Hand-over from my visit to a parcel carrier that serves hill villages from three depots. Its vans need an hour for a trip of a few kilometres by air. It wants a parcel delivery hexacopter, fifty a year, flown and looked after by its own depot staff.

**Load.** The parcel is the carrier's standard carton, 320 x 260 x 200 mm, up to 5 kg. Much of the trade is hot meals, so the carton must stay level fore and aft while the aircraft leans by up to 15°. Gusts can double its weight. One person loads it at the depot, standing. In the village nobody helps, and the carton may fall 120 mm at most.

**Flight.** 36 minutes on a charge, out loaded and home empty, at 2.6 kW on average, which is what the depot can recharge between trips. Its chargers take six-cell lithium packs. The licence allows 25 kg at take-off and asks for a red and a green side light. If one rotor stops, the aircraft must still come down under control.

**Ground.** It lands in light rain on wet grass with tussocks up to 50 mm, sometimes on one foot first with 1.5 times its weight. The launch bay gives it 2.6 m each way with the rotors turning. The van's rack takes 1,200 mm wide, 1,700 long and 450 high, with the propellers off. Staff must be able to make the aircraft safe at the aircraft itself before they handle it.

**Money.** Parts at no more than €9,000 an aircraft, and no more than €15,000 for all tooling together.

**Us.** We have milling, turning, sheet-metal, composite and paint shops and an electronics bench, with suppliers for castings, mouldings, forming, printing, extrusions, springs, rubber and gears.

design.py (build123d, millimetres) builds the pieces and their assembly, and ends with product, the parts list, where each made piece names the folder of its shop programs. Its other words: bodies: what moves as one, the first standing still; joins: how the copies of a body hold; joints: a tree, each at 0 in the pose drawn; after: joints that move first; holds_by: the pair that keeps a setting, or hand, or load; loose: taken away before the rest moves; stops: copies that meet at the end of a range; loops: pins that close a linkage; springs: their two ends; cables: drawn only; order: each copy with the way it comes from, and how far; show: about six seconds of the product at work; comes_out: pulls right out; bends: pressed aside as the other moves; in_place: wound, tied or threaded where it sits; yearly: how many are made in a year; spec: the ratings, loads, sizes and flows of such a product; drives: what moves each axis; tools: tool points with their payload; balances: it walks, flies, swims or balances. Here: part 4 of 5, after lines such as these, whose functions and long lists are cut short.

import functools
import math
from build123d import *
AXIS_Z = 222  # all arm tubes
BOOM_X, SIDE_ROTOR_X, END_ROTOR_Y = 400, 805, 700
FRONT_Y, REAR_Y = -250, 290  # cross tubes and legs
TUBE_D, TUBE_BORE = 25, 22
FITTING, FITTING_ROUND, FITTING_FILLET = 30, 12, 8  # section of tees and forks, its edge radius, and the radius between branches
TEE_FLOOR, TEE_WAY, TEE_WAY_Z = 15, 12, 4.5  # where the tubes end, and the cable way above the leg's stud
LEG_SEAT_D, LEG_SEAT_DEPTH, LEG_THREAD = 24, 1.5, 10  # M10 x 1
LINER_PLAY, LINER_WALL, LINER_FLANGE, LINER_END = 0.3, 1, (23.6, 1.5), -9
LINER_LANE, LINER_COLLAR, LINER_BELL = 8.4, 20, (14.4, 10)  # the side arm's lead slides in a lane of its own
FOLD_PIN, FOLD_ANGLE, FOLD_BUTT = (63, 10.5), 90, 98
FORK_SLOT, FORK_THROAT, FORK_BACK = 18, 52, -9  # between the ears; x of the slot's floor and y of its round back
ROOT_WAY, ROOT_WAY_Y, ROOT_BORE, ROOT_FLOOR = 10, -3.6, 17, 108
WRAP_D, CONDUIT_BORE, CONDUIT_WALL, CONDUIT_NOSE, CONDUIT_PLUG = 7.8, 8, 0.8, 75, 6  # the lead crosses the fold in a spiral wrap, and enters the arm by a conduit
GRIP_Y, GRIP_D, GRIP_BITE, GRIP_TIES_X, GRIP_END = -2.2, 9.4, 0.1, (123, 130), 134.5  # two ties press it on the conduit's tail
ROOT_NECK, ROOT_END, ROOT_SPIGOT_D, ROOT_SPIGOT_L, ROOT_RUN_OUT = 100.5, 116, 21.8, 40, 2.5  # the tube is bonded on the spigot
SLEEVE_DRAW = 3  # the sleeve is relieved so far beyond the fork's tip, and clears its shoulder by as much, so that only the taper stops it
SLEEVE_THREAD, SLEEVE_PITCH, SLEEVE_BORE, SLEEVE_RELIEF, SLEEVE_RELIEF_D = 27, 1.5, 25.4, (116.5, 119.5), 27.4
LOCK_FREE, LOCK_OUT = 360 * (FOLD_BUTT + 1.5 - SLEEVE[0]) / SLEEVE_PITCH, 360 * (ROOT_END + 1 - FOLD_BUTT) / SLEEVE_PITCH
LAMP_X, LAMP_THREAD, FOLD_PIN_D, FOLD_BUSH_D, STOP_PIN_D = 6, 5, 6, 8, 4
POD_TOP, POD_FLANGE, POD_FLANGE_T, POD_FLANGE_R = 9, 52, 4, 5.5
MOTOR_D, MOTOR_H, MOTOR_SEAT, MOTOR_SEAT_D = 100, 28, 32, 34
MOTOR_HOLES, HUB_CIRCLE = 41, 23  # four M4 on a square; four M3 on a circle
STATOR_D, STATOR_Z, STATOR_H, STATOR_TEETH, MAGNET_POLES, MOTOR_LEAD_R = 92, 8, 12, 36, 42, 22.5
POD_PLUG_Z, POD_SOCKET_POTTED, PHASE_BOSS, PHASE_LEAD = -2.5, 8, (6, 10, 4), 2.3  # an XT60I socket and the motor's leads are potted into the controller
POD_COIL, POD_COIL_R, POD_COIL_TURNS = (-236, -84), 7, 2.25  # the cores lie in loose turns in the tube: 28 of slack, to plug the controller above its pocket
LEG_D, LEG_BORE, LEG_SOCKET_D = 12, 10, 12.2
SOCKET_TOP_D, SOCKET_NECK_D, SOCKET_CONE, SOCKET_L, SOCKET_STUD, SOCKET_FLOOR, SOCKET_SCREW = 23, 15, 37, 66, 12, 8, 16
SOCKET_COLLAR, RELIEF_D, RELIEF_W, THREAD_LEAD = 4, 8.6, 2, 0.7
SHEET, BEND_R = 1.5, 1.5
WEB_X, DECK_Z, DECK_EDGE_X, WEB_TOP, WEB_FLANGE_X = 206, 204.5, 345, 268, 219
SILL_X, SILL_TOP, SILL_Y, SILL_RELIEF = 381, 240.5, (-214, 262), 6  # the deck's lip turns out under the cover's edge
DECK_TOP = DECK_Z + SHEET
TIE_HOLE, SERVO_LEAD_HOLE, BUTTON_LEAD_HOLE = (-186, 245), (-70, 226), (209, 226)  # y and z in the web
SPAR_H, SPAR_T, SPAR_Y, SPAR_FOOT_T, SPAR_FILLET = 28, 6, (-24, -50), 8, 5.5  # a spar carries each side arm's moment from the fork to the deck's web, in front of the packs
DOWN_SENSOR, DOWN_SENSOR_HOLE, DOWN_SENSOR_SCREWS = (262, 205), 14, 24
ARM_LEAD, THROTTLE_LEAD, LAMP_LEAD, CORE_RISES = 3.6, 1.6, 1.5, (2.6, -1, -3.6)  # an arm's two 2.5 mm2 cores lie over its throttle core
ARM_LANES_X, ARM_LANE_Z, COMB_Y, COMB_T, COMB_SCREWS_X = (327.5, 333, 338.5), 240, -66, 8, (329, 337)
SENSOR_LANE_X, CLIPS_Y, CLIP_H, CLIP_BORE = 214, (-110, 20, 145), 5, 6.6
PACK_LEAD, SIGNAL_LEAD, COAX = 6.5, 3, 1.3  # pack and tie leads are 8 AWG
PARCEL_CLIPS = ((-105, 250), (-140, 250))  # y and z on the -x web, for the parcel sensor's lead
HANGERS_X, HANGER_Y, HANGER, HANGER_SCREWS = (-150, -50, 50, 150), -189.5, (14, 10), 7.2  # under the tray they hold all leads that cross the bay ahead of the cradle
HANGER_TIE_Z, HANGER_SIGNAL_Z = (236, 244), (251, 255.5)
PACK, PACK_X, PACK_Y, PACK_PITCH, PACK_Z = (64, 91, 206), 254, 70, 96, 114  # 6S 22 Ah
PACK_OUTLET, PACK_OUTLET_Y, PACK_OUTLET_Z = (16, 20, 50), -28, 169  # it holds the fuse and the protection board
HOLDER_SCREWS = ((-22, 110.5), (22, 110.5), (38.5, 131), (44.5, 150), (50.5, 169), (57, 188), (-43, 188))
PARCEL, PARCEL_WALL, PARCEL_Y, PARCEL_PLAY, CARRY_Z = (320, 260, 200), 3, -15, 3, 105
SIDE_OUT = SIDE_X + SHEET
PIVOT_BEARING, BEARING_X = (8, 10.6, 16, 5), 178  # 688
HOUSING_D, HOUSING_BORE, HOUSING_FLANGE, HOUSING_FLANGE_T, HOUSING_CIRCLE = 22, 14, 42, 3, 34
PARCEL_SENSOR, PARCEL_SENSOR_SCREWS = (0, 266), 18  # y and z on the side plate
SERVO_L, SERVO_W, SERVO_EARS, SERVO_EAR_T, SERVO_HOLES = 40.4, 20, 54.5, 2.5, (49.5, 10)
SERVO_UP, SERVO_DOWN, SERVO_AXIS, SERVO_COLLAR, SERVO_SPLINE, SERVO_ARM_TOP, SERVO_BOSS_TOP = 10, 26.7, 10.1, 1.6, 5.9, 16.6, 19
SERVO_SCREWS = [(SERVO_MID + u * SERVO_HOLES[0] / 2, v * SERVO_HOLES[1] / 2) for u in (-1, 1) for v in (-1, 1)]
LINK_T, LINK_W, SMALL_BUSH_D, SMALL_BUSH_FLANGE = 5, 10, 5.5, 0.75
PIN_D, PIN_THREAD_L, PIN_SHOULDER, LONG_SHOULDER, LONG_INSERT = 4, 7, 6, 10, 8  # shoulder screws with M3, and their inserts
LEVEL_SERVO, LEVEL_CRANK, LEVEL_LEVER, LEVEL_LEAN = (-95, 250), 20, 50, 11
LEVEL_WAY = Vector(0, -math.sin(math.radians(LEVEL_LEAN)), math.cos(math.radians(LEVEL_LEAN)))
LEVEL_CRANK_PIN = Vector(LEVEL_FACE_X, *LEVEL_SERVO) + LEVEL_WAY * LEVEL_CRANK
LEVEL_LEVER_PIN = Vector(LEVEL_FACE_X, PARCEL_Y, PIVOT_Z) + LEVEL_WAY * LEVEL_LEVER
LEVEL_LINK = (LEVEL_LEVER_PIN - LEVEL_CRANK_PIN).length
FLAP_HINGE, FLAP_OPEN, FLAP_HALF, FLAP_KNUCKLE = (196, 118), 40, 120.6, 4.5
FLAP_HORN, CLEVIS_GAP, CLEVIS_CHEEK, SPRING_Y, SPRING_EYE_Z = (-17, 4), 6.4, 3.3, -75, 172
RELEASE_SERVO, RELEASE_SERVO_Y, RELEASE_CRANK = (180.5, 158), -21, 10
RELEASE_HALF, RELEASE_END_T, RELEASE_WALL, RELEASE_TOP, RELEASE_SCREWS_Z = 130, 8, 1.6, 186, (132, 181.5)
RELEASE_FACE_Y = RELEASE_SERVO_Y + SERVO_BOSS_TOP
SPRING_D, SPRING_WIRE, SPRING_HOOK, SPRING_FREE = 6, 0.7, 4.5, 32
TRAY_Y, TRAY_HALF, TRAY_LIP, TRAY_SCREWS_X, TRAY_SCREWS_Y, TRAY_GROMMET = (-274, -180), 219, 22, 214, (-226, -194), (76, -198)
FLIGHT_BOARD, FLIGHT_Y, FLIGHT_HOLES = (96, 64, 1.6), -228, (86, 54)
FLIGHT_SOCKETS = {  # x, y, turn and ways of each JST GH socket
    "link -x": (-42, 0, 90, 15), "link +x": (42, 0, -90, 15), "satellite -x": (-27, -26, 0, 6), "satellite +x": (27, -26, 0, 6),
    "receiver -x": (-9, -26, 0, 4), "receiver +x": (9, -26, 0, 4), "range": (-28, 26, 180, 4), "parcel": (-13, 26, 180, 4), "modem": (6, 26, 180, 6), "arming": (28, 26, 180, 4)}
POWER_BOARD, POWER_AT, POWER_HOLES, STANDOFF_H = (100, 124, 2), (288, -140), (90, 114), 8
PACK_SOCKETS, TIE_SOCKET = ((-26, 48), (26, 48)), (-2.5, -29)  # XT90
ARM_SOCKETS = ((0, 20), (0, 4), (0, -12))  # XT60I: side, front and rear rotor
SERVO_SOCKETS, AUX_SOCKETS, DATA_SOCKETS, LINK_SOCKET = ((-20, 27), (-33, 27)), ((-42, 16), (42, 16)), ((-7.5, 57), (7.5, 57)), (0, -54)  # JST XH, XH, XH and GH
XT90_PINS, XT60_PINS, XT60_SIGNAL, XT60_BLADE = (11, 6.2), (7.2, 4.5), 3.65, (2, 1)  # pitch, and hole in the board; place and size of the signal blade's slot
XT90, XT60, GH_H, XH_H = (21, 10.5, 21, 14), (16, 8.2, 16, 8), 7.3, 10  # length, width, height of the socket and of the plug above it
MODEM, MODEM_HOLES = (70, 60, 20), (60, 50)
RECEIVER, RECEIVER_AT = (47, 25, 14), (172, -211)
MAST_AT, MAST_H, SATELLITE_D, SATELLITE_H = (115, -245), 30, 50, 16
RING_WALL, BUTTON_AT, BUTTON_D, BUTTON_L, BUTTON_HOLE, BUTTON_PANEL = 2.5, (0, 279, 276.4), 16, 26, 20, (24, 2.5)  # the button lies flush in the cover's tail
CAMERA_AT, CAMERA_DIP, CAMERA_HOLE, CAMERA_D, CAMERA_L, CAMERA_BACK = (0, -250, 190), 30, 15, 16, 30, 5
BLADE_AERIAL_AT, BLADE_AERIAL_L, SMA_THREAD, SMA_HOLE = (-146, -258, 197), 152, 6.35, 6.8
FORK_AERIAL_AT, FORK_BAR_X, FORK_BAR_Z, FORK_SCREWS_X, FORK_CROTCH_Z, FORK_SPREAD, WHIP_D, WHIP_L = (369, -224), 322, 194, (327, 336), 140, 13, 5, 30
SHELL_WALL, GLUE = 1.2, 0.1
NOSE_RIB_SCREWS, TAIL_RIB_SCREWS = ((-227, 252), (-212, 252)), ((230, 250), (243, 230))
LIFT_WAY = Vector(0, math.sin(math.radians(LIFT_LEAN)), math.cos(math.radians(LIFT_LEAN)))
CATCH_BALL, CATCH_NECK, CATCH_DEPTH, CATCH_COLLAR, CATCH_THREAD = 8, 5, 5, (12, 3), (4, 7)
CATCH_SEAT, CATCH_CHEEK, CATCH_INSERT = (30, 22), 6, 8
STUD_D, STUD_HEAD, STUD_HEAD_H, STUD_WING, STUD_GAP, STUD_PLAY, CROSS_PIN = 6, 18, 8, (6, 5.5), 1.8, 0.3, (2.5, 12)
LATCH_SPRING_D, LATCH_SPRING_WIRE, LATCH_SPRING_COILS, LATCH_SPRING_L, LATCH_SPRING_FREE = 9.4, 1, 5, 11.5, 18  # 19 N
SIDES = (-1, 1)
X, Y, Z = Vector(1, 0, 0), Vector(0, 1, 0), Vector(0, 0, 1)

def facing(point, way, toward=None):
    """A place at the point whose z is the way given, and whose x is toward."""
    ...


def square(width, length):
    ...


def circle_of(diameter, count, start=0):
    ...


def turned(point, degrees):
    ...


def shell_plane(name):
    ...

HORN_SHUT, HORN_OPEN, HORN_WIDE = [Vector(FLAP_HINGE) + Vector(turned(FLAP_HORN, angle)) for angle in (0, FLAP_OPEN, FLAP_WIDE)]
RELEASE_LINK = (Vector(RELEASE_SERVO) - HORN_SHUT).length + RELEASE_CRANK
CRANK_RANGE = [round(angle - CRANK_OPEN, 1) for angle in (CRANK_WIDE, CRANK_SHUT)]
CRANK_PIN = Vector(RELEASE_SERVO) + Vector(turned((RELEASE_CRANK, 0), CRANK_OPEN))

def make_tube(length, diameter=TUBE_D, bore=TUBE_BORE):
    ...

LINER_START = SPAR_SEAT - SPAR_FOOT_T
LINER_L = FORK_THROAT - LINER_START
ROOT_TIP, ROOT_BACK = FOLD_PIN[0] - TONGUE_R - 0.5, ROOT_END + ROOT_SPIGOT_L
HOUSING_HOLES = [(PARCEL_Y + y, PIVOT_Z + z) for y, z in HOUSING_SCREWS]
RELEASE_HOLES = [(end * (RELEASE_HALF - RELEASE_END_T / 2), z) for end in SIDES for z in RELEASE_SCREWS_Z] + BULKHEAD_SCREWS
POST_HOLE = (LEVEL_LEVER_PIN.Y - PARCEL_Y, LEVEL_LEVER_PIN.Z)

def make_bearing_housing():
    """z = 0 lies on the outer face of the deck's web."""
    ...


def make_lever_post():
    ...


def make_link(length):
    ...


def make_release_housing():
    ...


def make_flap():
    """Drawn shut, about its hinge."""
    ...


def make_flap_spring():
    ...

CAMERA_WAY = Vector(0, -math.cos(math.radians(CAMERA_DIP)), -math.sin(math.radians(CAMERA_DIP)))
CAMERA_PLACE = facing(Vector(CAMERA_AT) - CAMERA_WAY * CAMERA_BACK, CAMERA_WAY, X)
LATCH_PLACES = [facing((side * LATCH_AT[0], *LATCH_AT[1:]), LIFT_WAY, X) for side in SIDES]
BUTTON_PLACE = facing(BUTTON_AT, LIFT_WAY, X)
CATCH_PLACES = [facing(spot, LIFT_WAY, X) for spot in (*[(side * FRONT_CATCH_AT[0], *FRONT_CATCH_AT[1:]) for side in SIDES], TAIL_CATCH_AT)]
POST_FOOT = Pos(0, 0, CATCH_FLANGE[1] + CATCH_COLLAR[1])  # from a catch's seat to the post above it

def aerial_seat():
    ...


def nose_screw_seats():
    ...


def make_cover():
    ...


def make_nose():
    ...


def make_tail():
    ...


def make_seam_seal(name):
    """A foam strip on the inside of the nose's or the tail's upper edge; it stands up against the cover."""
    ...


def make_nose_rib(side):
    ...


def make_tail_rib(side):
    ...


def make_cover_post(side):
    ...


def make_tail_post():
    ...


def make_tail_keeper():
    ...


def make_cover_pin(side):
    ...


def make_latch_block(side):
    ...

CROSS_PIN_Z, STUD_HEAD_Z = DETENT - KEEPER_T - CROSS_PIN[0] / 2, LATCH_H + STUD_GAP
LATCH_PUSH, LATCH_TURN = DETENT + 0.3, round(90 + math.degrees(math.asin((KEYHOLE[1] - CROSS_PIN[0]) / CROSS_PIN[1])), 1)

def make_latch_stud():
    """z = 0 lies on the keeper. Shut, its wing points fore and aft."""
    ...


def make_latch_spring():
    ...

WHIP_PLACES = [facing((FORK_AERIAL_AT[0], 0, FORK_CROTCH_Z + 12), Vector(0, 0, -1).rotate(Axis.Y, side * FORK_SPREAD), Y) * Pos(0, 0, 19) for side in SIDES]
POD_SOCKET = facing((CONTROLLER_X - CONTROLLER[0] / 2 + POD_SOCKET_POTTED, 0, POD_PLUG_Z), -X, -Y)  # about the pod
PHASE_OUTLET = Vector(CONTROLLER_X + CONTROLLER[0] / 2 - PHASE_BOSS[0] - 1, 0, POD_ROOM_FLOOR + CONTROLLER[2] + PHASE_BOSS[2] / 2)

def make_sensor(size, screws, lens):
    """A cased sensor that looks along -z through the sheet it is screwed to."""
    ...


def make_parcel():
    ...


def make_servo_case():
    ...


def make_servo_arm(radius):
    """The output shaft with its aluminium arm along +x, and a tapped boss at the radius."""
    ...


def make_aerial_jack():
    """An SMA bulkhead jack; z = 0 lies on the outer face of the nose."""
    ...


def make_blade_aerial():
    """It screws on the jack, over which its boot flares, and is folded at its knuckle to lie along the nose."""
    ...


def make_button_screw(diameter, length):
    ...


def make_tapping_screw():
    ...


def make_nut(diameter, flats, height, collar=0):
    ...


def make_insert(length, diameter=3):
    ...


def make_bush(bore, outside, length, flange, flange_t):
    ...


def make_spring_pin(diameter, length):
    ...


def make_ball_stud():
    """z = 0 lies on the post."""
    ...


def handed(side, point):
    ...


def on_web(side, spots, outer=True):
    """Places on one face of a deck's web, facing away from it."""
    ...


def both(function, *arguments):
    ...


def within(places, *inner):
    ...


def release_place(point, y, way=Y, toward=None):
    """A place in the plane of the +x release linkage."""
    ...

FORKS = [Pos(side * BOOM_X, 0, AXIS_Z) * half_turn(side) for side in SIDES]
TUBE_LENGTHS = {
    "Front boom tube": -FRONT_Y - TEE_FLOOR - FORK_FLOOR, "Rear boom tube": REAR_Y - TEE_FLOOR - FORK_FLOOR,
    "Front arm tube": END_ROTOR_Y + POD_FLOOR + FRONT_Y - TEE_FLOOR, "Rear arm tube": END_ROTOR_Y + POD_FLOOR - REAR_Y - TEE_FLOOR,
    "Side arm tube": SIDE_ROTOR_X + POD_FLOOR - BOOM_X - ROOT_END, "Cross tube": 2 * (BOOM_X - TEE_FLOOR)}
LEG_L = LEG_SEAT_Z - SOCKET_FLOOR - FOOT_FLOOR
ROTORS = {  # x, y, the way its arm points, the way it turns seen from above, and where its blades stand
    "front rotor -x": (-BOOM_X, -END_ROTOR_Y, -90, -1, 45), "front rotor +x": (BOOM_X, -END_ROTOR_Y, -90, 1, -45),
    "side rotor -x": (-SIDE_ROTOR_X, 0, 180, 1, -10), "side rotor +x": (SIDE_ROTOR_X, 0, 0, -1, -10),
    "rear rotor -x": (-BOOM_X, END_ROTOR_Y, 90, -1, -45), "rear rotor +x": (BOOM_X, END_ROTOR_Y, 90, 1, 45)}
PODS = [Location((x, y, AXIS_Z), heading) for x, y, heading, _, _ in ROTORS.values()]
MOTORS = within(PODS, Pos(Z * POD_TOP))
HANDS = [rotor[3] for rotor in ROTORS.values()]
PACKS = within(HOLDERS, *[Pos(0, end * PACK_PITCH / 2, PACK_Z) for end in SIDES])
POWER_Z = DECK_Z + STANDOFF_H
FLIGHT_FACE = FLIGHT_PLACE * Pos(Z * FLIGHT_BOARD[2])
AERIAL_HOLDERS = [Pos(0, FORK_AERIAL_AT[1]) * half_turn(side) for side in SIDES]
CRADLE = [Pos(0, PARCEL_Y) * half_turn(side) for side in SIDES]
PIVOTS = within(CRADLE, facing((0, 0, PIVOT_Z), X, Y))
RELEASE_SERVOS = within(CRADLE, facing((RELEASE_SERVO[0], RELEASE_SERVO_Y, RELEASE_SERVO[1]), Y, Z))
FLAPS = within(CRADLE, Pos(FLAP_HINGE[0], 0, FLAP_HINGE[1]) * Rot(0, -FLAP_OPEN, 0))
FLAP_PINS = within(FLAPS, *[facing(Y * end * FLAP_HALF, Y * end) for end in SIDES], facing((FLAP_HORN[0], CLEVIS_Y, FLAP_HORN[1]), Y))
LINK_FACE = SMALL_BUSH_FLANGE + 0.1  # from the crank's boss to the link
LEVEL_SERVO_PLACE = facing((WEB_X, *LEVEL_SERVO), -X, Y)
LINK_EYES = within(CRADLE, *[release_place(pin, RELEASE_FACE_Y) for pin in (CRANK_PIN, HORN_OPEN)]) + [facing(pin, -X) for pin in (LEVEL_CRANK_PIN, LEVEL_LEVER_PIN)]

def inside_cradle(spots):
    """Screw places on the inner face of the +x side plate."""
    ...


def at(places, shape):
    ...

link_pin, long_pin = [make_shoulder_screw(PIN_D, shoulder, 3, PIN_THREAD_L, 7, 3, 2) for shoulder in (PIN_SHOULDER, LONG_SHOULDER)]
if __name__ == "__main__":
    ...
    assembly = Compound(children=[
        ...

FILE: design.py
        *at(within(PIVOTS, Pos(Z * (BEARING_X + PIVOT_BEARING[3]))), make_tube(0.8, 9, 4.3)),  # Pivot washer
        *at(within(PIVOTS, Pos(Z * (BEARING_X + PIVOT_BEARING[3] + 0.8))), make_button_screw(4, 10)),  # Pivot screw
        *at(within(PIVOTS, Pos(Z * (WEB_X + SHEET))), make_bearing_housing()),  # Bearing housing
        *at(within(both(on_web, HOUSING_HOLES), Pos(Z * HOUSING_FLANGE_T)), make_button_screw(3, 8)),  # Housing screw
        CRADLE[0] * facing((SIDE_OUT, *PARCEL_SENSOR), X, Y) * make_sensor((26, 12, 10), PARCEL_SENSOR_SCREWS, 7),  # Parcel sensor-1
        CRADLE[1] * facing((SIDE_OUT, *POST_HOLE), X) * make_lever_post(),  # Lever post-1
        CRADLE[1] * inside_cradle([POST_HOLE])[0] * make_button_screw(3, 5),  # Post screw-1
        LEVEL_SERVO_PLACE * make_servo_case(),  # Levelling servo-1
        facing((WEB_X, *LEVEL_SERVO), -X, LEVEL_WAY) * make_servo_arm(LEVEL_CRANK),  # Levelling crank-1
        *at(within([LEVEL_SERVO_PLACE], *[Pos(x, y, SERVO_EAR_T) for x, y in SERVO_SCREWS]), make_button_screw(3, 6)),  # Levelling servo screw
        facing(LEVEL_CRANK_PIN - X * LINK_FACE, -X, LEVEL_LEVER_PIN - LEVEL_CRANK_PIN) * make_link(LEVEL_LINK),  # Levelling link-1
        *at(within(LINK_EYES, facing(Z * LINK_FACE, -Z)), make_bush(PIN_D, SMALL_BUSH_D, 4, 9.5, SMALL_BUSH_FLANGE)),  # Link bush
        *at(LINK_EYES[::2] + [facing(LEVEL_LEVER_PIN - X * PIN_SHOULDER, X)], link_pin),  # Link pin
        *at(CRADLE, make_release_housing()),  # Release housing
        *at(within(CRADLE, *inside_cradle(RELEASE_HOLES)), make_tapping_screw()),  # Release screw
        *at(RELEASE_SERVOS, make_servo_case()),  # Release servo
        *at(within(CRADLE, release_place(Vector(RELEASE_SERVO), RELEASE_SERVO_Y, Y, CRANK_PIN - Vector(RELEASE_SERVO))), make_servo_arm(RELEASE_CRANK)),  # Release crank
        *at(within(RELEASE_SERVOS, *[Pos(x, y, SERVO_EAR_T) for x, y in SERVO_SCREWS]), make_tapping_screw()),  # Release servo screw
        *at(within(CRADLE, release_place(CRANK_PIN, RELEASE_FACE_Y + LINK_FACE, Y, HORN_OPEN - CRANK_PIN)), make_link(RELEASE_LINK)),  # Release link
        *at(FLAPS, make_flap()),  # Flap
        *at(FLAP_PINS, make_insert(LONG_INSERT)),  # Flap insert
        *at(within(FLAPS, *[facing(Y * end * (RELEASE_HALF - RELEASE_END_T), -Y * end) for end in SIDES]), make_bush(PIN_D, SMALL_BUSH_D, 6, 9.5, SMALL_BUSH_FLANGE)),  # Flap bush
        *at(FLAP_PINS, long_pin),  # Flap pin
        *at(within(CRADLE, release_place(HORN_OPEN, SPRING_Y, Z) * Pos(Z * SPRING_HOOK)), make_flap_spring()),  # Flap spring
        Pos(0, PARCEL_Y) * make_parcel(),  # Parcel-1
        shell_plane("nose").location * make_nose(),  # Nose-1
        make_nose_rib(-1),  # Left nose rib-1
        make_nose_rib(1),  # Right nose rib-1
        *at(within(nose_screw_seats(), Pos(Z * 0.04)), make_tapping_screw()),  # Nose screw
        make_seam_seal("nose"),  # Nose seal-1
        aerial_seat() * make_aerial_jack(),  # Aerial jack-1
        aerial_seat() * Pos(Z * GLUE) * make_nut(SMA_THREAD, 8, 1.7),  # Jack nut-1
        aerial_seat() * make_blade_aerial(),  # Blade aerial-1
        shell_plane("tail").location * make_tail(),  # Tail-1
        make_tail_rib(-1),  # Left tail rib-1
        make_tail_rib(1),  # Right tail rib-1
        make_tail_keeper(),  # Tail keeper-1
        make_seam_seal("tail"),  # Tail seal-1
        *at(within(both(on_web, NOSE_RIB_SCREWS) + both(on_web, TAIL_RIB_SCREWS), Pos(-Z * SHEET)), make_insert(5)),  # Rib insert
        *at(both(on_web, NOSE_RIB_SCREWS) + both(on_web, TAIL_RIB_SCREWS), make_button_screw(3, 8)),  # Rib screw
        shell_plane("cover").location * make_cover(),  # Cover-1
        make_cover_post(-1),  # Left cover post-1
        make_cover_post(1),  # Right cover post-1
        make_tail_post(),  # Tail post-1
        *at(within(CATCH_PLACES, POST_FOOT * Rot(180, 0, 0)), make_insert(CATCH_INSERT, CATCH_THREAD[0])),  # Catch insert
        *at(within(CATCH_PLACES, POST_FOOT), make_ball_stud()),  # Ball stud
        make_cover_pin(-1),  # Left cover pin-1
        make_cover_pin(1),  # Right cover pin-1
        make_latch_block(-1),  # Left latch block-1
        make_latch_block(1),  # Right latch block-1
        *at(LATCH_PLACES, make_latch_stud()),  # Latch stud
        *at(within(LATCH_PLACES, facing((-CROSS_PIN[1] / 2, 0, CROSS_PIN_Z), X)), make_spring_pin(*CROSS_PIN)),  # Latch pin
        *at(within(LATCH_PLACES, Pos(Z * (STUD_HEAD_Z - LATCH_SPRING_L))), make_latch_spring()),  # Latch spring
    ])


# ---------------------------------------------------------------- product

def made(folder, material, finish):
    return {"folder": folder, "material": material, "finish": finish}


def bought(name, finish, material, grams, **more):
    return {"bought": name, "finish": finish, "material": material, "grams": grams, **more}


def thread(diameter, pitch, start, end, male=False):
    return {"male": male, "d": diameter, "pitch": pitch, "from": list(start), "to": list(end)}


def tapped(diameter, spots, start, end):
    return [thread(diameter, {3: 0.5, 4: 0.7}[diameter], (x, y, start), (x, y, end)) for x, y in spots]


def copies(name, *numbers):
    return [f"{name}-{k}" for k in numbers]


def share(name, owner, each=1):
    """The copies that belong to one of several like sub-assemblies."""
    return copies(name, *range((owner - 1) * each + 1, owner * each + 1))


def joined(how, host, guests):
    return [[guest, host, how] for guest in guests]


def put(names, way, travel, **more):
    return {"put": names, "from": list(way), "travel": travel, **more}


def put_by(names, *moves):
    return {"put": names, "path": [list(move) for move in moves]}


def group(name, way, travel, *steps, **more):
    return [{"group": name, "steps": list(steps)}, put(["@" + name], way, travel, **more)]


def axis_of(place):
    return Plane(place).z_dir


def is_point(corner):
    return not isinstance(corner, (str, int, float))


def cable(diameter, colour, *corners):
    """Straight runs between corners that are rounded to three and a half diameters. A body's name, or another radius, holds for the corners after it."""
    body, radius, points = "frame", 0, []
    for corner in corners:
        if is_point(corner):
            points.append((body, Vector(corner), radius or 3.5 * diameter))
        elif isinstance(corner, str):
            body = corner
        else:
            radius = corner
    ways = [(b[1] - a[1]).normalized() for a, b in zip(points, points[1:])]
    through = [(*points[0][:2], ways[0])]
    for (body, corner, radius), before, after in zip(points[1:], ways, ways[1:]):
        cut = radius * math.tan(math.radians(before.get_angle(after)) / 2)
        through += [(body, corner - before * cut, before), (body, corner + after * cut, after)] if cut > 0.5 else [(body, corner, after)]
    through.append((*points[-1][:2], ways[-1]))
    return {"d": diameter, "finish": colour + " rubber", "through": [[body, [round(v, 2) for v in point], [round(v, 4) for v in way]] for body, point, way in through]}


def stacked(corners, rise, aside=0):
    """The corners of a core that lies so far above, and to the right of, the middle of its bundle."""
    points = [Vector(corner) for corner in corners if is_point(corner)]
    ways = [(b - a).normalized() for a, b in zip(points, points[1:])]
    ups = [(Z - way * way.Z).normalized() for way in ways]
    mitres = lambda steps: ((a + b) / (1 + a.dot(b)) for a, b in zip(steps[:1] + steps, steps + steps[-1:]))
    above, beside = mitres(ups), mitres([way.cross(up) for way, up in zip(ways, ups)])
    return [Vector(corner) + next(above) * rise + next(beside) * aside if is_point(corner) else corner for corner in corners]


HAND_NAMES = {1: "left", 2: "right"}  # of the -x and the +x copy
PAIR = ((1, -1), (2, 1))  # a copy's number, and its side
ROTOR_NAMES = list(ROTORS)
PROPELLERS = [f"{'Anticlockwise' if hand > 0 else 'Clockwise'} propeller-{HANDS[:k + 1].count(hand)}" for k, hand in enumerate(HANDS)]
ARM_TUBES = copies("Front arm tube", 1, 2) + copies("Side arm tube", 1, 2) + copies("Rear arm tube", 1, 2)
DECKS = {1: "Left deck-1", 2: "Right deck-1"}
MOTOR = "brushless outrunner motor 100 x 32, 100 rpm/V, 12S, 40 A"
PROPELLER = "folding carbon propeller 29 x 9.5 inch"
SERVO = "metal-geared digital servo 40 x 20, 7.4 V 2.5 A, 3.2 N m, with aluminium arm"
SWITCH = "sealed panel push button 16 mm, latching, flush, gold contacts 0.1 A, with 5 V ring lamp and four-core lead"
FOAM = "self-adhesive soft semi-closed-cell EPDM foam strip, 2 kPa at 30 %, free size"
PAYLOAD_KG, FULL_THRUST = 5, 82  # newtons of one rotor, twice its share of 25 kg
PRINTED, ANODISED, STAINLESS = ("PA12", "black plastic"), "black anodised", {"material": "stainless steel", "finish": "stainless steel"}


def pod_pieces(k):
    return (share("Motor pod", k) + share("Pod screw", k, 4) + share("Speed controller", k) + share("Pod plug", k) + share("Plug hood", k) + share("Motor screw", k, 4)
            + share("Motor base", k) + share("Motor stator", k) + share("Motor bearing outer ring", k, 2))


def bell_pieces(k):
    return share("Motor bell", k) + share("Motor magnets", k) + share("Motor bearing inner ring", k, 2)


def side_bodies(k):
    name, hand = HAND_NAMES[k], HAND_NAMES[k].title()
    return {f"{name} arm": share("Arm root", k) + share("Fold bush", k, 2) + share("Side arm tube", k) + share("Root dowel", k) + share("Lead conduit", k) + share("Cable tie", k, 2) + pod_pieces(k + 2),
            f"{name} lock": share("Fold sleeve", k) + share("Drag ring", k),
            f"{name} crank": share("Release crank", k) + share("Link pin", k),
            f"{name} link": share("Release link", k) + share("Link bush", k, 2),
            f"{name} flap": share("Flap", k) + share("Flap insert", k, 3) + share("Flap pin", k, 3),
            f"{name} latch": share("Latch stud", k) + share("Latch pin", k)}


CRADLE_PIECES = [copy for name, count in (
    ("Cradle side", 2), ("Cradle end", 2), ("Corner guide", 4), ("Side screw", 8), ("End screw", 8), ("Stub shaft", 2), ("Stub screw", 6), ("Pivot bearing inner ring", 2),
    ("Pivot washer", 2), ("Pivot screw", 2), ("Parcel sensor", 1), ("Lever post", 1), ("Post screw", 1), ("Release housing", 2), ("Release screw", 12), ("Release servo", 2),
    ("Release servo screw", 8), ("Stop nut", 2), ("Crank stop", 2), ("Flap bush", 4), ("Flap spring", 2)) for copy in share(name, 1, count)] + copies("Sensor screw", 5, 6) + ["Link pin-4"]
COVER_POSTS = ["Left cover post-1", "Right cover post-1", "Tail post-1"]
COVER_FITTINGS = COVER_POSTS + ["Left cover pin-1", "Right cover pin-1", "Left latch block-1", "Right latch block-1"]
CATCH_KEEPERS = copies("Catch keeper", 1, 2) + ["Tail keeper-1"]


def in_cradle(k, point, y=0):
    """A point of the release linkage, in the aircraft's coordinates."""
    return list((CRADLE[k - 1] * Pos(point[0], y, point[1])).position)


def side_joints(k, side):
    name, fork, hinge = HAND_NAMES[k], FORKS[k - 1], [0, side, 0]
    return [
        {"name": f"{name} lock", "type": "screw", "on": f"{name} arm", "moves": f"{name} lock", "at": list((fork * Pos(X * FOLD_BUTT)).position), "axis": [side, 0, 0], "pitch": SLEEVE_PITCH,
         "range": [0, LOCK_OUT], "comes_out": True},
        {"name": f"{name} fold", "type": "hinge", "on": "frame", "moves": f"{name} arm", "at": list((fork * Pos(FOLD_PIN)).position), "axis": [0, 0, 1], "range": [0, FOLD_ANGLE],
         "after": {f"{name} lock": LOCK_FREE}, "holds_by": [f"Fold sleeve-{k}", f"Fold fork-{k}"]},
        {"name": f"{name} release", "type": "hinge", "on": "cradle", "moves": f"{name} crank", "at": in_cradle(k, RELEASE_SERVO), "axis": [0, -side, 0], "range": CRANK_RANGE,
         "after": {"parcel": CARRY_Z}},
        {"name": f"{name} link", "type": "hinge", "on": f"{name} crank", "moves": f"{name} link", "at": in_cradle(k, tuple(CRANK_PIN), RELEASE_FACE_Y), "axis": hinge},
        {"name": f"{name} flap", "type": "hinge", "on": "cradle", "moves": f"{name} flap", "at": in_cradle(k, FLAP_HINGE), "axis": hinge},
        {"name": f"{name} latch", "type": "turn-slide", "on": "cover", "moves": f"{name} latch", "at": list(LATCH_PLACES[k - 1].position), "axis": list(LIFT_WAY),
         "range": {"slide": [-STUD_GAP, 0], "turn": [0, LATCH_TURN]}, "after": {f"{name} latch.slide": -LATCH_PUSH},
         "holds_by": [f"Latch pin-{k}", f"{name.title()} tail rib-1"]}]  # turned open, the stud also springs out 4


def side_joins(k):
    deck, hand = DECKS[k], HAND_NAMES[k].title()
    return [
        *joined("glue", f"Fold fork-{k}", share("Front boom tube", k) + share("Rear boom tube", k) + share("Port liner", k)),
        *joined("glue", f"Corner tee-{2 * k - 1}", share("Front boom tube", k) + share("Front arm tube", k) + ["Cross tube-1"]),
        *joined("glue", f"Corner tee-{2 * k}", share("Rear boom tube", k) + share("Rear arm tube", k) + ["Cross tube-2"]),
        [f"Side arm tube-{k}", f"Arm root-{k}", "glue"], [f"Stop pin-{k}", f"Fold fork-{k}", "press"], *joined("press", f"Arm root-{k}", share("Fold bush", k, 2)),
        [f"Lead conduit-{k}", f"Arm root-{k}", "glue"], *joined("tie", f"Lead conduit-{k}", share("Cable tie", k, 2)),
        *joined("press", f"Fold fork-{k}", share("Fork dowel", k, 2)), [f"Root dowel-{k}", f"Arm root-{k}", "press"],
        *[join for n in (2 * k - 1, 2 * k) for join in joined("press", f"Corner tee-{n}", share("Tee dowel", n, 3)) + [[f"Clamp dowel-{n}", f"Tube clamp-{2 * n}", "press"]]],
        *[join for half in ("Tube clamp", "Clamp cap") for tube in (1, 2) for join in joined("clamp", f"Cross tube-{tube}", share(half, 2 * k + tube - 2, 2))],
        *joined("press", deck, share("Holder nut", k, 4) + share("Housing nut", k, 3) + share("Tray nut", k, 2) + share("Standoff", k, 4)),  # these and all other nuts in sheet are clinched
        *joined("snap", deck, deck_grommets(k)), [f"Grommet-{2 + k}", "Avionics tray-1", "snap"], [f"{hand} sill seal-1", deck, "glue"],
        *joined("solder", f"Power board-{k}", power_sockets(k)),
        [f"Receiver-{k}", "Avionics tray-1", "glue"], *joined("glue", deck, share("Lead clip", k, 3)),  # by foam tape
        *joined("glue", f"Aerial holder-{k}", share("Whip aerial", k, 2)),
        *[[f"Pack strap-{n}", other, "tie"] for n in (2 * k - 1, 2 * k) for other in (f"Battery pack-{n}", f"Holder trough-{k}")],  # closed by hook and loop
        [f"Pack pad-{2 * k - 1}", f"Holder end A-{k}", "glue"], [f"Pack pad-{2 * k}", f"Holder end B-{k}", "glue"],
        [f"Pivot bearing outer ring-{k}", f"Bearing housing-{k}", "press"],
        *joined("press", f"Release housing-{k}", share("Flap bush", k, 2)), *joined("press", f"Release link-{k}", share("Link bush", k, 2)), [f"Stop nut-{k}", f"Cradle side-{k}", "press"],
        *joined("press", f"Flap-{k}", share("Flap insert", k, 3)),  # these and all other inserts are knurled and melted in
        [f"{hand} nose rib-1", "Nose-1", "glue"], *joined("press", f"{hand} nose rib-1", share("Rib insert", k, 2)),
        [f"{hand} tail rib-1", "Tail-1", "glue"], *joined("press", f"{hand} tail rib-1", share("Rib insert", k + 2, 2)),
        [f"Latch pin-{k}", f"Latch stud-{k}", "press"]]


def deck_grommets(k):
    return [f"Grommet-{k}", f"Tie grommet-{k}"] + (["Grommet-5"] if k == 2 else [])


def power_sockets(k):
    return [copy for name, each in (("Pack socket", 2), ("Tie socket", 1), ("Arm socket", 3), ("Servo connector", 2), ("Supply connector", 2), ("Data connector", 2), ("Link connector", 1))
            for copy in share(name, k, each)]


FLIGHT_CONNECTORS = copies("Link connector", 3, 4) + share("Six-way connector", 1, 3) + share("Four-way connector", 1, 5)


def boom_steps(k):
    return [{"put": share("Fold fork", k)}, put(share("Stop pin", k), Z, 32),
            put(share("Front boom tube", k), -Y, 40), put(share("Rear boom tube", k), Y, 40),
            put([f"Corner tee-{2 * k - 1}"], -Y, 40), put([f"Corner tee-{2 * k}"], Y, 40)]


def pod_steps(k):
    """A pod is bonded on its tube and screwed. The arm lead is drawn in and gets its plug, which is mated above the pocket; the motor hangs beside it on its leads."""
    pod = PODS[k - 1]
    out, across = Plane(pod).x_dir, Plane(pod).y_dir
    motor = share("Motor base", k) + share("Motor stator", k) + share("Motor bearing outer ring", k, 2) + bell_pieces(k)
    return [put(share("Motor pod", k), out, 50), put(copies("Pod screw", 4 * k - 3, 4 * k - 1), -across, 8), put(copies("Pod screw", 4 * k - 2, 4 * k), across, 8),
            *group(f"controller {k}", Z, 25, {"put": share("Speed controller", k)}, put(share("Pod plug", k), -out, 10)),
            put(share("Plug hood", k), Z, 25), put(motor, Z, 20), put(share("Motor screw", k, 4), -Z, 14)]


def side_arm_steps(k, side):
    out = X * side
    return [*group(f"side arm {k}", out, 50, {"put": share("Arm root", k)}, put([f"Fold bush-{2 * k - 1}"], -Z, 10), put([f"Fold bush-{2 * k}"], Z, 10),
                   *group(f"conduit {k}", out, ROOT_BACK - CONDUIT_NOSE + 2, {"put": share("Lead conduit", k)}, {"put": share("Cable tie", k, 2), "in_place": "tied"}),
                   put(share("Side arm tube", k), out, ROOT_SPIGOT_L + 5), put(share("Root dowel", k), -Z, 8)),
            put(share("Fold pin", k), Z, 45), put(share("Fold nut", k), -Z, 12),
            *group(f"sleeve {k}", out, 275, {"put": share("Fold sleeve", k)}, put(share("Drag ring", k), out, 6)), *pod_steps(k + 2)]


def holder_end_steps(plate, k, way):
    return [*group(f"holder end {k}", way, 10, {"put": [plate]}, put(share("Pack pad", k), -way, 5)), put(share("Holder screw", k, len(HOLDER_SCREWS)), way, 12)]


def deck_steps(k, side):
    out = X * side
    servo = [put(share("Servo nut", 1, 4), X, 4), put(["Levelling servo-1", "Levelling crank-1"], -X, 32), put(share("Levelling servo screw", 1, 4), -X, 9)]
    fittings, past_flange = servo if side > 0 else [put(copies("Sensor clip", 1, 2), X, 8)], (out * (WEB_FLANGE_X - WEB_X), Z * 35)
    return [
        {"group": f"deck {k}", "steps": [
            {"put": [DECKS[k]]}, put(share("Holder nut", k, 4), Z, 4), put(share("Housing nut", k, 3), -out, 4), put(share("Tray nut", k, 2), -Z, 4),
            put(share("Standoff", k, 4), -Z, 10), put(deck_grommets(k), out, 8), put([f"{HAND_NAMES[k].title()} sill seal-1"], Z, 8), *fittings,
            put(share("Tube clamp", k, 4), Z, 10), put(share("Backing plate", k, 4), -Z, 6), put(share("Clamp screw", k, 8), -Z, 16),
            put(["Range sensor-1" if side < 0 else "Landing camera-1"], Z, 6), put(share("Sensor screw", k, 2), -Z, 9),
            *group(f"aerial {k}", -Z, 10, {"put": share("Aerial holder", k)},
                   *[put([whip], axis_of(AERIAL_HOLDERS[k - 1] * place), 10) for whip, place in zip(share("Whip aerial", k, 2), WHIP_PLACES)]),
            put(share("Aerial screw", k, 2), Z, 12), put(share("Lead comb", k), Z, 15), put(share("Comb screw", k, 2), -Z, 12), put(share("Lead clip", k, 3), (out + Z).normalized(), 90),
            *group(f"power board {k}", Z, 10, {"put": share("Power board", k)}, put(power_sockets(k), Z, 5)),
            put(share("Power lid", k), Z, 32), put(share("Power board screw", k, 4), Z, 22)]},
        put_by([f"@deck {k}"], -out * (SILL_X - DECK_EDGE_X + 2), -Z * 80), put(share("Clamp dowel", k, 2), -Z, 8), put(share("Clamp cap", k, 4), Z, 18), put(share("Cap screw", k, 8), Z, 18),
        put_by(share("Arm spar", k), Z * (SILL_TOP - AXIS_Z + SPAR_H / 2 + 1), *past_flange), put_by(share("Port liner", k), -out * (LINER_L + 1), Z * SPAR_H, *past_flange),
        put(share("Spar bolt", k, 4), -out, 25), put(share("Spar screw", k, 2), -out, 14),
        *group(f"holder {k}", -Z, 20, {"put": share("Holder trough", k)}, *holder_end_steps(f"Holder end A-{k}", 2 * k - 1, Y * side), *holder_end_steps(f"Holder end B-{k}", 2 * k, -Y * side)),
        put(share("Flange screw", k, 4), -Z, 9)]


def cradle_side_steps(k, side):
    """A side plate with its release, its stub shaft and two corner guides."""
    out, along = X * side, Y * side
    fitting = ([put(["Parcel sensor-1"], out, 6), put(copies("Sensor screw", 5, 6), -out, 9)] if side < 0 else [put(["Lever post-1"], out, 6), put(["Post screw-1"], -out, 11)])
    return [
        {"put": share("Release housing", k)}, put([f"Flap bush-{2 * k - 1}"], along, 8), put([f"Flap bush-{2 * k}"], -along, 8),
        put(share("Release servo", k) + share("Release crank", k), -out, 25), put(share("Release servo screw", k, 4), along, 12),
        *group(f"flap {k}", -Z, 25, {"put": share("Flap", k)}, put(copies("Flap insert", 3 * k - 2, 3 * k), -along, 10), put(copies("Flap insert", 3 * k - 1), along, 10)),
        put(copies("Flap pin", 3 * k - 2), -along, 20), put(copies("Flap pin", 3 * k - 1), along, 20),
        *group(f"link {k}", -out, 35, {"put": share("Release link", k)}, put(share("Link bush", k, 2), -along, 6)), put(share("Link pin", k) + copies("Flap pin", 3 * k), along, 20),
        put(share("Flap spring", k), -out, 30), *group(f"side plate {k}", -out, 10, {"put": share("Cradle side", k)}, put(share("Stop nut", k), out, 4)),
        put(share("Release screw", k, 6) + share("Crank stop", k), -out, 12),
        put(share("Stub shaft", k), out, 6), put(share("Stub screw", k, 3), -out, 9), *fitting,
        put(share("Corner guide", k, 2), -out, 10), put(share("Side screw", k, 4), out, 12)]


def pivot_steps(k, side):
    out = X * side
    return [*group(f"pivot {k}", out, 45, {"put": share("Bearing housing", k)}, put(share("Pivot bearing outer ring", k) + share("Pivot bearing inner ring", k), -out, 8)),
            put(share("Housing screw", k, 3), out, 30), put(share("Pivot washer", k), out, 60), put(share("Pivot screw", k), out, 60)]


def shell_steps(name, first, way, travel, *more):
    """A shell gets its two ribs and its seal on the bench, and is screwed to the decks."""
    piece, inward = name.title(), -shell_plane(name).z_dir
    return [*group(name, way, travel, {"put": [f"{piece}-1"]}, put([f"Left {name} rib-1", f"Right {name} rib-1"], inward, 20), put([f"{piece} seal-1"], inward, 15),
                   put(share("Rib insert", first, 2), -X, 7), put(share("Rib insert", first + 1, 2), X, 7), *more),
            put(share("Rib screw", first, 2), -X, 30), put(share("Rib screw", first + 1, 2), X, 30)]


# Cable ways
POWER_TOP, FLIGHT_TOP = POWER_Z + POWER_BOARD[2], FLIGHT_FACE.position.Z + GH_H
OVERHEAD_Z, OVER_PLUGS_Z, CLIP_Z = 321, 256, DECK_TOP + CLIP_H
IN_LINER, WRAP_BEND = 6.9, 3 * WRAP_D  # the rear and the front arm's lead lie so far on either side of the lane
IN_WRAP = ((ARM_LEAD / 2, 0), (-ARM_LEAD / 2, 0), (0, 2.4))  # the three cores, above and beside its middle


def power_plug(side, spot, height):
    return Vector(side * POWER_AT[0] + spot[0], POWER_AT[1] + spot[1], POWER_TOP + height)


def to_flight_board(socket_name, height=OVERHEAD_Z):
    x, y = FLIGHT_SOCKETS[socket_name][:2]
    return (x, FLIGHT_Y + y, height), (x, FLIGHT_Y + y, FLIGHT_TOP)


def arm_ways(k, side):
    """The middle lines of the side, the front and the rear arm's lead, from the comb to the pod's tube."""
    here, fork = lambda *point: handed(side, point), lambda *point: (FORKS[k - 1] * Pos(point)).position
    combs = [[here(x, COMB_Y + along, ARM_LANE_Z) for along in (-10, 16)] for x in ARM_LANES_X]
    boom = lambda y, tee: [here(313, y, AXIS_Z), here(BOOM_X + LINER_START, y, AXIS_Z), here(BOOM_X + 2, y, AXIS_Z), *[here(BOOM_X, tee + math.copysign(25, tee) * way, AXIS_Z + TEE_WAY_Z) for way in SIDES]]
    middle = [WRAP_BEND, here(284, -43, 257), here(296, 0, AXIS_Z),  # folded, it lies round the eye and draws 22 out of this arch, which has 30 to give
              fork(FORK_THROAT - LINER_BELL[1] - 1, 0, 0), fork(FORK_THROAT + 4, ROOT_WAY_Y, 0), f"{HAND_NAMES[k]} arm", fork(CONDUIT_NOSE, ROOT_WAY_Y, 0),
              fork(ROOT_FLOOR + CONDUIT_PLUG, ROOT_WAY_Y, 0), fork(GRIP_TIES_X[0] - 3, GRIP_Y, 0), fork(GRIP_END + 2, GRIP_Y, 0), 0]
    front = [here(325, -26, 247), *boom(-IN_LINER, FRONT_Y)]
    rear = [here(ARM_LANES_X[2], 24, 246), here(313, 38, 242), *boom(IN_LINER, REAR_Y)]
    return [comb + way for comb, way in zip(combs, (middle, front, rear))]

def pod_coil(pod, pole, side):
    """A core's loose turns in the tube, and its way into the pod plug."""
    (start, end), steps, last = POD_COIL, round(8 * POD_COIL_TURNS), 90 + 90 * pole
    turns = [Vector(end - (end - start) * n / steps, *turned((POD_COIL_R, 0), last + 45 * side * n)) for n in range(steps, -1, -1)]
    pin = (pole * XT60_PINS[0] / 2, 0) if pole else (0, XT60_SIGNAL - 0.5)
    return [(pod * Pos(point)).position for point in turns] + [(pod * POD_SOCKET * Pos(*pin, XT60[2] + XT60[3] + out)).position for out in (16, 0)]


def arm_cables(k, side):
    ways = arm_ways(k, side)
    wrap = [(3 * ways[0][1] + ways[0][3]) / 4, *ways[0][2:]]
    leads = [cable(WRAP_D, "black", *wrap)]  # close-wound nylon, stiff enough to push the lead back as the arm is spread
    for spot, x, way, rotor in zip(ARM_SOCKETS, ARM_LANES_X, ways, (k + 2, k, k + 4)):
        plug, pod = power_plug(side, spot, XT60[2] + XT60[3]), PODS[rotor - 1]
        over = [Vector(plug.X, plug.Y, OVER_PLUGS_Z), Vector(side * x, plug.Y, OVER_PLUGS_Z), Vector(side * x, COMB_Y - 36, OVER_PLUGS_Z)]
        whole = over + way + [(pod * Pos(X * (POD_COIL[0] - 18))).position]
        for pole, rise, (up, aside) in zip((-side, side, 0), CORE_RISES, IN_WRAP):
            pin = plug + (X * pole * XT60_PINS[0] / 2 if pole else Y * (XT60_SIGNAL - 0.5))
            flat, up = (len(over) + 2, up) if way is ways[0] else (-1, rise)  # the cores lie over each other up to the wrap, or to their turns
            corners = stacked(whole, rise)[1:flat] + stacked(whole, up, side * aside)[flat:]
            leads.append(cable(ARM_LEAD if pole else THROTTLE_LEAD, {-1: "black", 0: "white", 1: "red"}[pole], pin, Vector(pin.X, pin.Y, OVER_PLUGS_Z + rise), *corners, *pod_coil(pod, pole, side)))
    return leads


def pack_cables(k, side):
    """Two power cores and a data lead for each pack; those of the rear pack pass outside the front one's housing."""
    leads, face = [], Pos(PACK[0] / 2 + PACK_OUTLET[0] / 2, PACK_OUTLET_Y, PACK_OUTLET_Z)
    outlets = sorted([(pack * face).position - Y * PACK_OUTLET[1] / 2 for pack in PACKS[2 * k - 2:2 * k]], key=lambda point: point.Y)
    for outlet, way in zip(outlets, (-side, side)):
        low, high = outlet - Z * 8, outlet + Z * 6
        plug, data = power_plug(side, (way * PACK_SOCKETS[1][0], PACK_SOCKETS[1][1]), XT90[2] + XT90[3]), power_plug(side, (way * DATA_SOCKETS[1][0], DATA_SOCKETS[1][1]), XH_H)
        dodge = lambda start, aside: [start - Y * 12, start + Vector(side * aside, -50)] if way == side else [Vector(start.X, -34, start.Z)]
        for colour, pole in (("black", -1), ("red", 1)):
            pin = plug + X * pole * XT90_PINS[0] / 2
            leads.append(cable(PACK_LEAD, colour, *[point + X * pole * 3.4 for point in (low, *dodge(low, 16))], Vector(pin.X, pin.Y, low.Z), pin))
        leads.append(cable(SIGNAL_LEAD, "grey", high, *dodge(high, 16), Vector(data.X, data.Y, high.Z), data))
    return leads


def in_hanger(side, z, *approach):
    """A thin lead comes down behind the tray at the x and y given, and passes the outer hanger."""
    return [handed(side, (x, y, z)) for x, y in (approach, (HANGERS_X[-1] + 24, HANGER_Y), (HANGERS_X[-1] - 14, HANGER_Y))]


def side_cables(k, side):
    end = "-x" if side < 0 else "+x"
    here = lambda *point: handed(side, point)
    fork = lambda *point: (FORKS[k - 1] * Pos(point)).position
    lamp_z = CORE_RISES[0] + (ARM_LEAD + LAMP_LEAD) / 2
    with_rear_lead = stacked(arm_ways(k, side)[2][:5] + [here(DECK_EDGE_X, IN_LINER, AXIS_Z)], lamp_z)[:-1]
    to_lamp = [here(BOOM_X + x, y, AXIS_Z + lamp_z) for x, y in ((LINER_START, IN_LINER - 1.5), (LINER_END, IN_LINER - 1.5), (LAMP_X - 4, 4))]
    slack = [here(176, 15, 196), "frame", here(198, 15, 206)] if side > 0 else [here(175, -5, 196), "frame", here(199, -25, 206)]
    outer, inner = [power_plug(side, (way * AUX_SOCKETS[1][0], AUX_SOCKETS[1][1]), XH_H) for way in (side, -side)]
    link, release = power_plug(side, LINK_SOCKET, GH_H), power_plug(side, SERVO_SOCKETS[0], XH_H)
    servo_lead = Vector(in_cradle(k, (RELEASE_SERVO[0], RELEASE_SERVO[1] + SERVO_AXIS), RELEASE_SERVO_Y + 4 - SERVO_DOWN))
    leads = [
        *arm_cables(k, side), *pack_cables(k, side),
        cable(LAMP_LEAD, "black", outer, outer + Z * 14, here(344, -112, 244), here(343, -92, 259), *with_rear_lead, *to_lamp, fork(LAMP_X, 0, FITTING / 2 - 5)),
        cable(4.5, "grey", link, link + Z * 40, here(225, -196, 302), here(120, -210, OVERHEAD_Z + 3), *to_flight_board(f"link {end}", OVERHEAD_Z + 3)),
        cable(SIGNAL_LEAD, "red", inner, inner + Z * 56, here(198, -168, 281), *in_hanger(side, HANGER_SIGNAL_Z[1], 191, -172), here(70, -222, 260), here(MODEM[0] / 2, -222, 260)),
        cable(SIGNAL_LEAD, "black", "cradle", servo_lead, servo_lead + Z * 28, *slack, here(190, *SERVO_LEAD_HOLE), here(232, *SERVO_LEAD_HOLE),
              here(POWER_AT[0], -70, 240), here(POWER_AT[0], -106, 240), release + Z * 15, release),
        cable(SIGNAL_LEAD, "black", here(MAST_AT[0] - SATELLITE_D / 2, MAST_AT[1], 304), here(78, MAST_AT[1], 304), here(56, -250, OVERHEAD_Z), *to_flight_board(f"satellite {end}")),
        cable(SIGNAL_LEAD, "black", here(RECEIVER_AT[0] - RECEIVER[0] / 2, RECEIVER_AT[1], 277), here(130, RECEIVER_AT[1], 277), here(84, -222, 296), here(60, -238, OVERHEAD_Z - 4),
              *to_flight_board(f"receiver {end}", OVERHEAD_Z - 2))]
    for whip, offset in zip(WHIP_PLACES, (0.7, -0.7)):
        x, y = FORK_AERIAL_AT[0] + offset, FORK_AERIAL_AT[1]
        top = AERIAL_HOLDERS[k - 1] * whip
        leads.append(cable(COAX, "black", top.position, (top * Pos(-Z * 17)).position, here(x, y, 175), here(x, y, 230), here(300, y + 10 + 3 * offset, 262), here(230, RECEIVER_AT[1] + 6 * offset, 277),
                           here(RECEIVER_AT[0] + RECEIVER[0] / 2, RECEIVER_AT[1] + 6 * offset, 277)))
    return leads


def other_cables():
    def tie(side, pole):
        pin, z = power_plug(side, TIE_SOCKET, XT90[2] + XT90[3]) + X * pole * XT90_PINS[0] / 2, HANGER_TIE_Z[pole > 0]
        return [pin, pin + Z * (50 + 18 * (pole == side)), Vector(side * (WEB_X - 4), TIE_HOLE[0] + pole * 5, z), *[Vector(side * (HANGERS_X[-1] + out), HANGER_Y, z) for out in (20, 10)]]

    level, level_plug = Vector(WEB_X + SERVO_DOWN, LEVEL_SERVO[0] - 13, LEVEL_SERVO[1]), power_plug(1, SERVO_SOCKETS[1], XH_H)
    lane = lambda side, z: [handed(side, point) for point in ((SENSOR_LANE_X, 170, z), (SENSOR_LANE_X, -135, z), (226, -165, z + 8))]
    camera, jack = (CAMERA_PLACE * Pos(-Z * CAMERA_L)).position, aerial_seat() * Pos(-Z * 4.5)
    jack_way = Plane(jack).x_dir * (1 if Plane(jack).x_dir.X > 0 else -1)
    sensor = (CRADLE[0] * Pos(SIDE_OUT + 5, 13, PARCEL_SENSOR[1])).position
    in_clips = [(CLIP_H - WEB_X, y + end * 15, z) for (y, z), end in zip(PARCEL_CLIPS, (1, -1))]  # the arch before them has 20 more than the cradle's swing takes
    modem_z = WEB_TOP - MODEM[2]
    leads = [
        *[cable(PACK_LEAD, colour, *tie(1, pole), *reversed(tie(-1, pole))) for colour, pole in (("black", -1), ("red", 1))],
        cable(SIGNAL_LEAD, "black", level, Vector(level_plug.X, level_plug.Y, level.Z), level_plug),
        cable(SIGNAL_LEAD, "black", "cradle", sensor, sensor - Y * 14, (-186, -62, 288), "frame", *in_clips, (-194, -158, 290), (-186, -178, 299), (-100, -186, OVERHEAD_Z - 6), *to_flight_board("parcel", OVERHEAD_Z - 2)),
        cable(SIGNAL_LEAD, "black", (-DOWN_SENSOR[0] + 16, DOWN_SENSOR[1], 211), (-230, DOWN_SENSOR[1], 211), *lane(-1, CLIP_Z - 1.5), (-226, -165, 296), (-120, -194, OVERHEAD_Z + 3), *to_flight_board("range", OVERHEAD_Z + 3)),
        cable(SIGNAL_LEAD, "black", (DOWN_SENSOR[0] - 16, DOWN_SENSOR[1], 211), (230, DOWN_SENSOR[1], 211), *lane(1, CLIP_Z - 1.5), (226, -168, 276), (198, -162, 276), *in_hanger(1, HANGER_SIGNAL_Z[0], 192, -166), (70, -235, 254), (MODEM[0] / 2, -235, 254)),
        cable(SIGNAL_LEAD, "black", camera, camera - CAMERA_WAY * 14, (0, camera.Y + 12, modem_z)),
        cable(SIGNAL_LEAD, "black", *reversed(to_flight_board("modem", OVERHEAD_Z - 3)), (*TRAY_GROMMET, OVERHEAD_Z - 3), (*TRAY_GROMMET, 255), (MODEM[0] / 2, -208, 255)),
        cable(COAX, "black", jack.position + jack_way * 3, jack.position + jack_way * 15, (-100, -232, 202), (-70, -225, 218), (-60, -235, 254), (-MODEM[0] / 2, -235, 254))]
    leads.append(cable(SIGNAL_LEAD, "grey", *[(BUTTON_PLACE * Pos(-Z * (BUTTON_L + out))).position for out in (0, 14)], (130, 250, 236), (170, *BUTTON_LEAD_HOLE), (224, *BUTTON_LEAD_HOLE),
                       *lane(1, CLIP_Z + 1.5)[:2], (230, -160, 221), (230, -160, 296), (120, -194, OVERHEAD_Z + 3), *to_flight_board("arming", OVERHEAD_Z + 3)))
    for k, motor in enumerate(MOTORS, 1):
        body = {3: "left arm", 4: "right arm"}.get(k, "frame")
        for y in (-2.4, 0, 2.4):
            outlet = PHASE_OUTLET + Vector(0, y, -POD_TOP)
            corners = (outlet, (-MOTOR_LEAD_R, y, outlet.Z), (-MOTOR_LEAD_R, y, STATOR_Z + STATOR_H / 2), (-32, y, STATOR_Z + STATOR_H / 2))
            leads.append(cable(PHASE_LEAD, "black", body, *[(motor * Pos(corner)).position for corner in corners]))
    return leads


def spin(turns):
    return {name: 360 * turns for name in ROTOR_NAMES}


def carbon_tube(length, diameter=TUBE_D, bore=TUBE_BORE):
    grams = round(math.pi / 4 * (diameter**2 - bore**2) * length * 1.55e-3)
    return bought(f"roll-wrapped carbon tube {diameter} x {bore}, cut to {length:g} and drilled", "black plastic", "carbon fibre composite", grams)


product = {
    "name": "Parcel delivery hexacopter",
    "yearly": 50,
    "pieces": {
        "Corner tee": made("corner_tee", "aluminium 6061-T6", ANODISED) | {"threads": [thread(LEG_THREAD, 1, (0, 0, LEG_SEAT_DEPTH - FITTING / 2), (0, 0, TEE_WAY_Z - TEE_WAY / 2))]},
        "Fold fork": made("fold_fork", "aluminium 6061-T6", ANODISED),
        "Arm spar": made("arm_spar", "aluminium 6061-T6", ANODISED),
        "Port liner": made("port_liner", *PRINTED),
        "Lead conduit": made("lead_conduit", *PRINTED),
        "Plug hood": made("plug_hood", *PRINTED),
        "Arm root": made("arm_root", "aluminium 6061-T6", ANODISED) | {"threads": [thread(SLEEVE_THREAD, SLEEVE_PITCH, X * ROOT_END, X * (ROOT_NECK + ROOT_RUN_OUT), True)]},
        "Fold sleeve": made("fold_sleeve", "aluminium 6061-T6", ANODISED) | {"threads": [thread(SLEEVE_THREAD, SLEEVE_PITCH, X * (FOLD_BUTT + SLEEVE_DRAW), X * SLEEVE_RELIEF[0])]},
        "Motor pod": made("motor_pod", "aluminium 6061-T6", ANODISED),
        "Tube clamp": made("tube_clamp", "aluminium 6061-T6", ANODISED),
        "Clamp cap": made("clamp_cap", "aluminium 6061-T6", ANODISED),
        "Backing plate": made("backing_plate", "aluminium 5052-H32", ANODISED),
        "Leg socket": made("leg_socket", "aluminium 6061-T6", ANODISED) | {"threads": [thread(LEG_THREAD, 1, (0, 0, SOCKET_STUD), (0, 0, RELIEF_W), True)]},
        "Foot": made("foot", *PRINTED),
        "Sole": made("sole", "rubber EPDM", "black rubber"),
        "Left deck": made("left_deck", "aluminium 5052-H32", ANODISED),
        "Right deck": made("right_deck", "aluminium 5052-H32", ANODISED),
        "Avionics tray": made("avionics_tray", "aluminium 5052-H32", ANODISED),
        "Lead comb": made("lead_comb", *PRINTED),
        "Lead hanger": made("lead_hanger", *PRINTED),
        "Holder trough": made("holder_trough", *PRINTED),
        "Holder end A": made("holder_end_a", "aluminium 5052-H32", ANODISED),
        "Holder end B": made("holder_end_b", "aluminium 5052-H32", ANODISED),
        "Pack pad": made("pack_pad", "rubber EPDM", "black rubber"),
        "Power board": made("power_board", "FR4", "green plastic"),
        "Flight board": made("flight_board", "FR4", "green plastic"),
        "Flight base": made("flight_base", "aluminium 5052-H32", ANODISED),
        "Flight lid": made("flight_lid", *PRINTED),
        "Power lid": made("power_lid", *PRINTED),
        "Button bracket": made("button_bracket", *PRINTED),
        "Camera bracket": made("camera_bracket", *PRINTED),
        "Aerial holder": made("aerial_holder", *PRINTED),
        "Cradle side": made("cradle_side", "aluminium 5052-H32", ANODISED),
        "Cradle end": made("cradle_end", "aluminium 5052-H32", ANODISED),
        "Corner guide": made("corner_guide", *PRINTED),
        "Stub shaft": made("stub_shaft", "stainless steel 303", "stainless steel"),
        "Bearing housing": made("bearing_housing", "aluminium 6061-T6", ANODISED),
        "Lever post": made("lever_post", "aluminium 6061-T6", ANODISED),
        "Levelling link": made("levelling_link", "aluminium 5052-H32", ANODISED),
        "Release link": made("release_link", "aluminium 5052-H32", ANODISED),
        "Release housing": made("release_housing", *PRINTED),
        "Flap": made("flap", *PRINTED),
        "Flap spring": made("flap_spring", "stainless steel 304", "stainless steel"),
        "Nose": made("nose", "ASA", "#232427 plastic"),
        "Tail": made("tail", "ASA", "#232427 plastic"),
        "Cover": made("cover", "ASA", "#232427 plastic"),
        **{f"{hand} {piece}": made(f"{hand} {piece}".lower().replace(" ", "_"), *PRINTED) for piece in ("nose rib", "tail rib", "cover post", "cover pin", "latch block") for hand in ("Left", "Right")},
        "Tail post": made("tail_post", *PRINTED),
        "Catch keeper": made("catch_keeper", *PRINTED),
        "Tail keeper": made("tail_keeper", *PRINTED),
        "Latch stud": made("latch_stud", "aluminium 6061-T6", ANODISED),
        "Latch spring": made("latch_spring", "stainless steel 304", "stainless steel"),

        **{name: carbon_tube(length) for name, length in TUBE_LENGTHS.items()},
        "Leg": carbon_tube(LEG_L, LEG_D, LEG_BORE),
        "Motor base": bought(MOTOR, ANODISED, "aluminium", 45, threads=tapped(4, square(MOTOR_HOLES, MOTOR_HOLES), 0, STATOR_Z - 0.5)),
        "Motor stator": bought(MOTOR, "copper", "copper", 200),
        "Motor bell": bought(MOTOR, ANODISED, "aluminium", 85, threads=tapped(3, circle_of(HUB_CIRCLE, 4, 45), MOTOR_SEAT, MOTOR_SEAT - 8.5)),
        "Motor magnets": bought(MOTOR, "nickel", "steel", 45),
        "Motor bearing outer ring": bought(MOTOR, "steel", "steel", 5),
        "Motor bearing inner ring": bought(MOTOR, "steel", "steel", 2),
        "Clockwise propeller": bought(PROPELLER, "#3a3b3e plastic", "carbon fibre composite", 128),
        "Anticlockwise propeller": bought(PROPELLER, "#3a3b3e plastic", "carbon fibre composite", 128),
        "Blade bolt": bought(PROPELLER, "stainless steel", "stainless steel", 4),
        "Speed controller": bought("potted brushless speed controller 12S, 60 A, with XT60I socket, sold on the motor's phase leads, on heat-conducting tape", "black plastic", "aluminium", 54),
        "Pod plug": bought("XT60I plug with signal pin, 60 A", "yellow plastic", "PA6", 4),
        "Battery pack": bought("lithium polymer battery 6S 22.2 V 22 Ah in a hard case, with 100 A fuse, protection board, thermistor and isolated CAN lead", "dark grey plastic", "lithium polymer", 2520),
        "Pack strap": bought("hook-and-loop strap 20 x 600", "black fabric", "fabric", 12, flexible=True),
        "Pack socket": bought("XT90 board socket, 90 A", "yellow plastic", "PA6", 7),
        "Pack plug": bought("XT90-S anti-spark plug, 90 A", "yellow plastic", "PA6", 8),
        "Tie socket": bought("XT90 board socket, 90 A", "yellow plastic", "PA6", 7),
        "Tie plug": bought("XT90 plug, 90 A", "yellow plastic", "PA6", 8),
        "Arm socket": bought("XT60I board socket with signal pin, 60 A", "yellow plastic", "PA6", 4),
        "Arm plug": bought("XT60I plug with signal pin, 60 A", "yellow plastic", "PA6", 4),
        "Servo connector": bought("JST XH socket and plug, 3 ways, 3 A", "white plastic", "PA6", 1),
        "Supply connector": bought("JST XH socket and plug, 2 ways, 3 A", "white plastic", "PA6", 1),
        "Data connector": bought("JST XH socket and plug, 4 ways, 3 A", "white plastic", "PA6", 1),
        "Link connector": bought("JST GH socket and plug, 15 ways, 1 A", "white plastic", "PA6", 1),
        "Six-way connector": bought("JST GH socket and plug, 6 ways, 1 A", "white plastic", "PA6", 0.5),
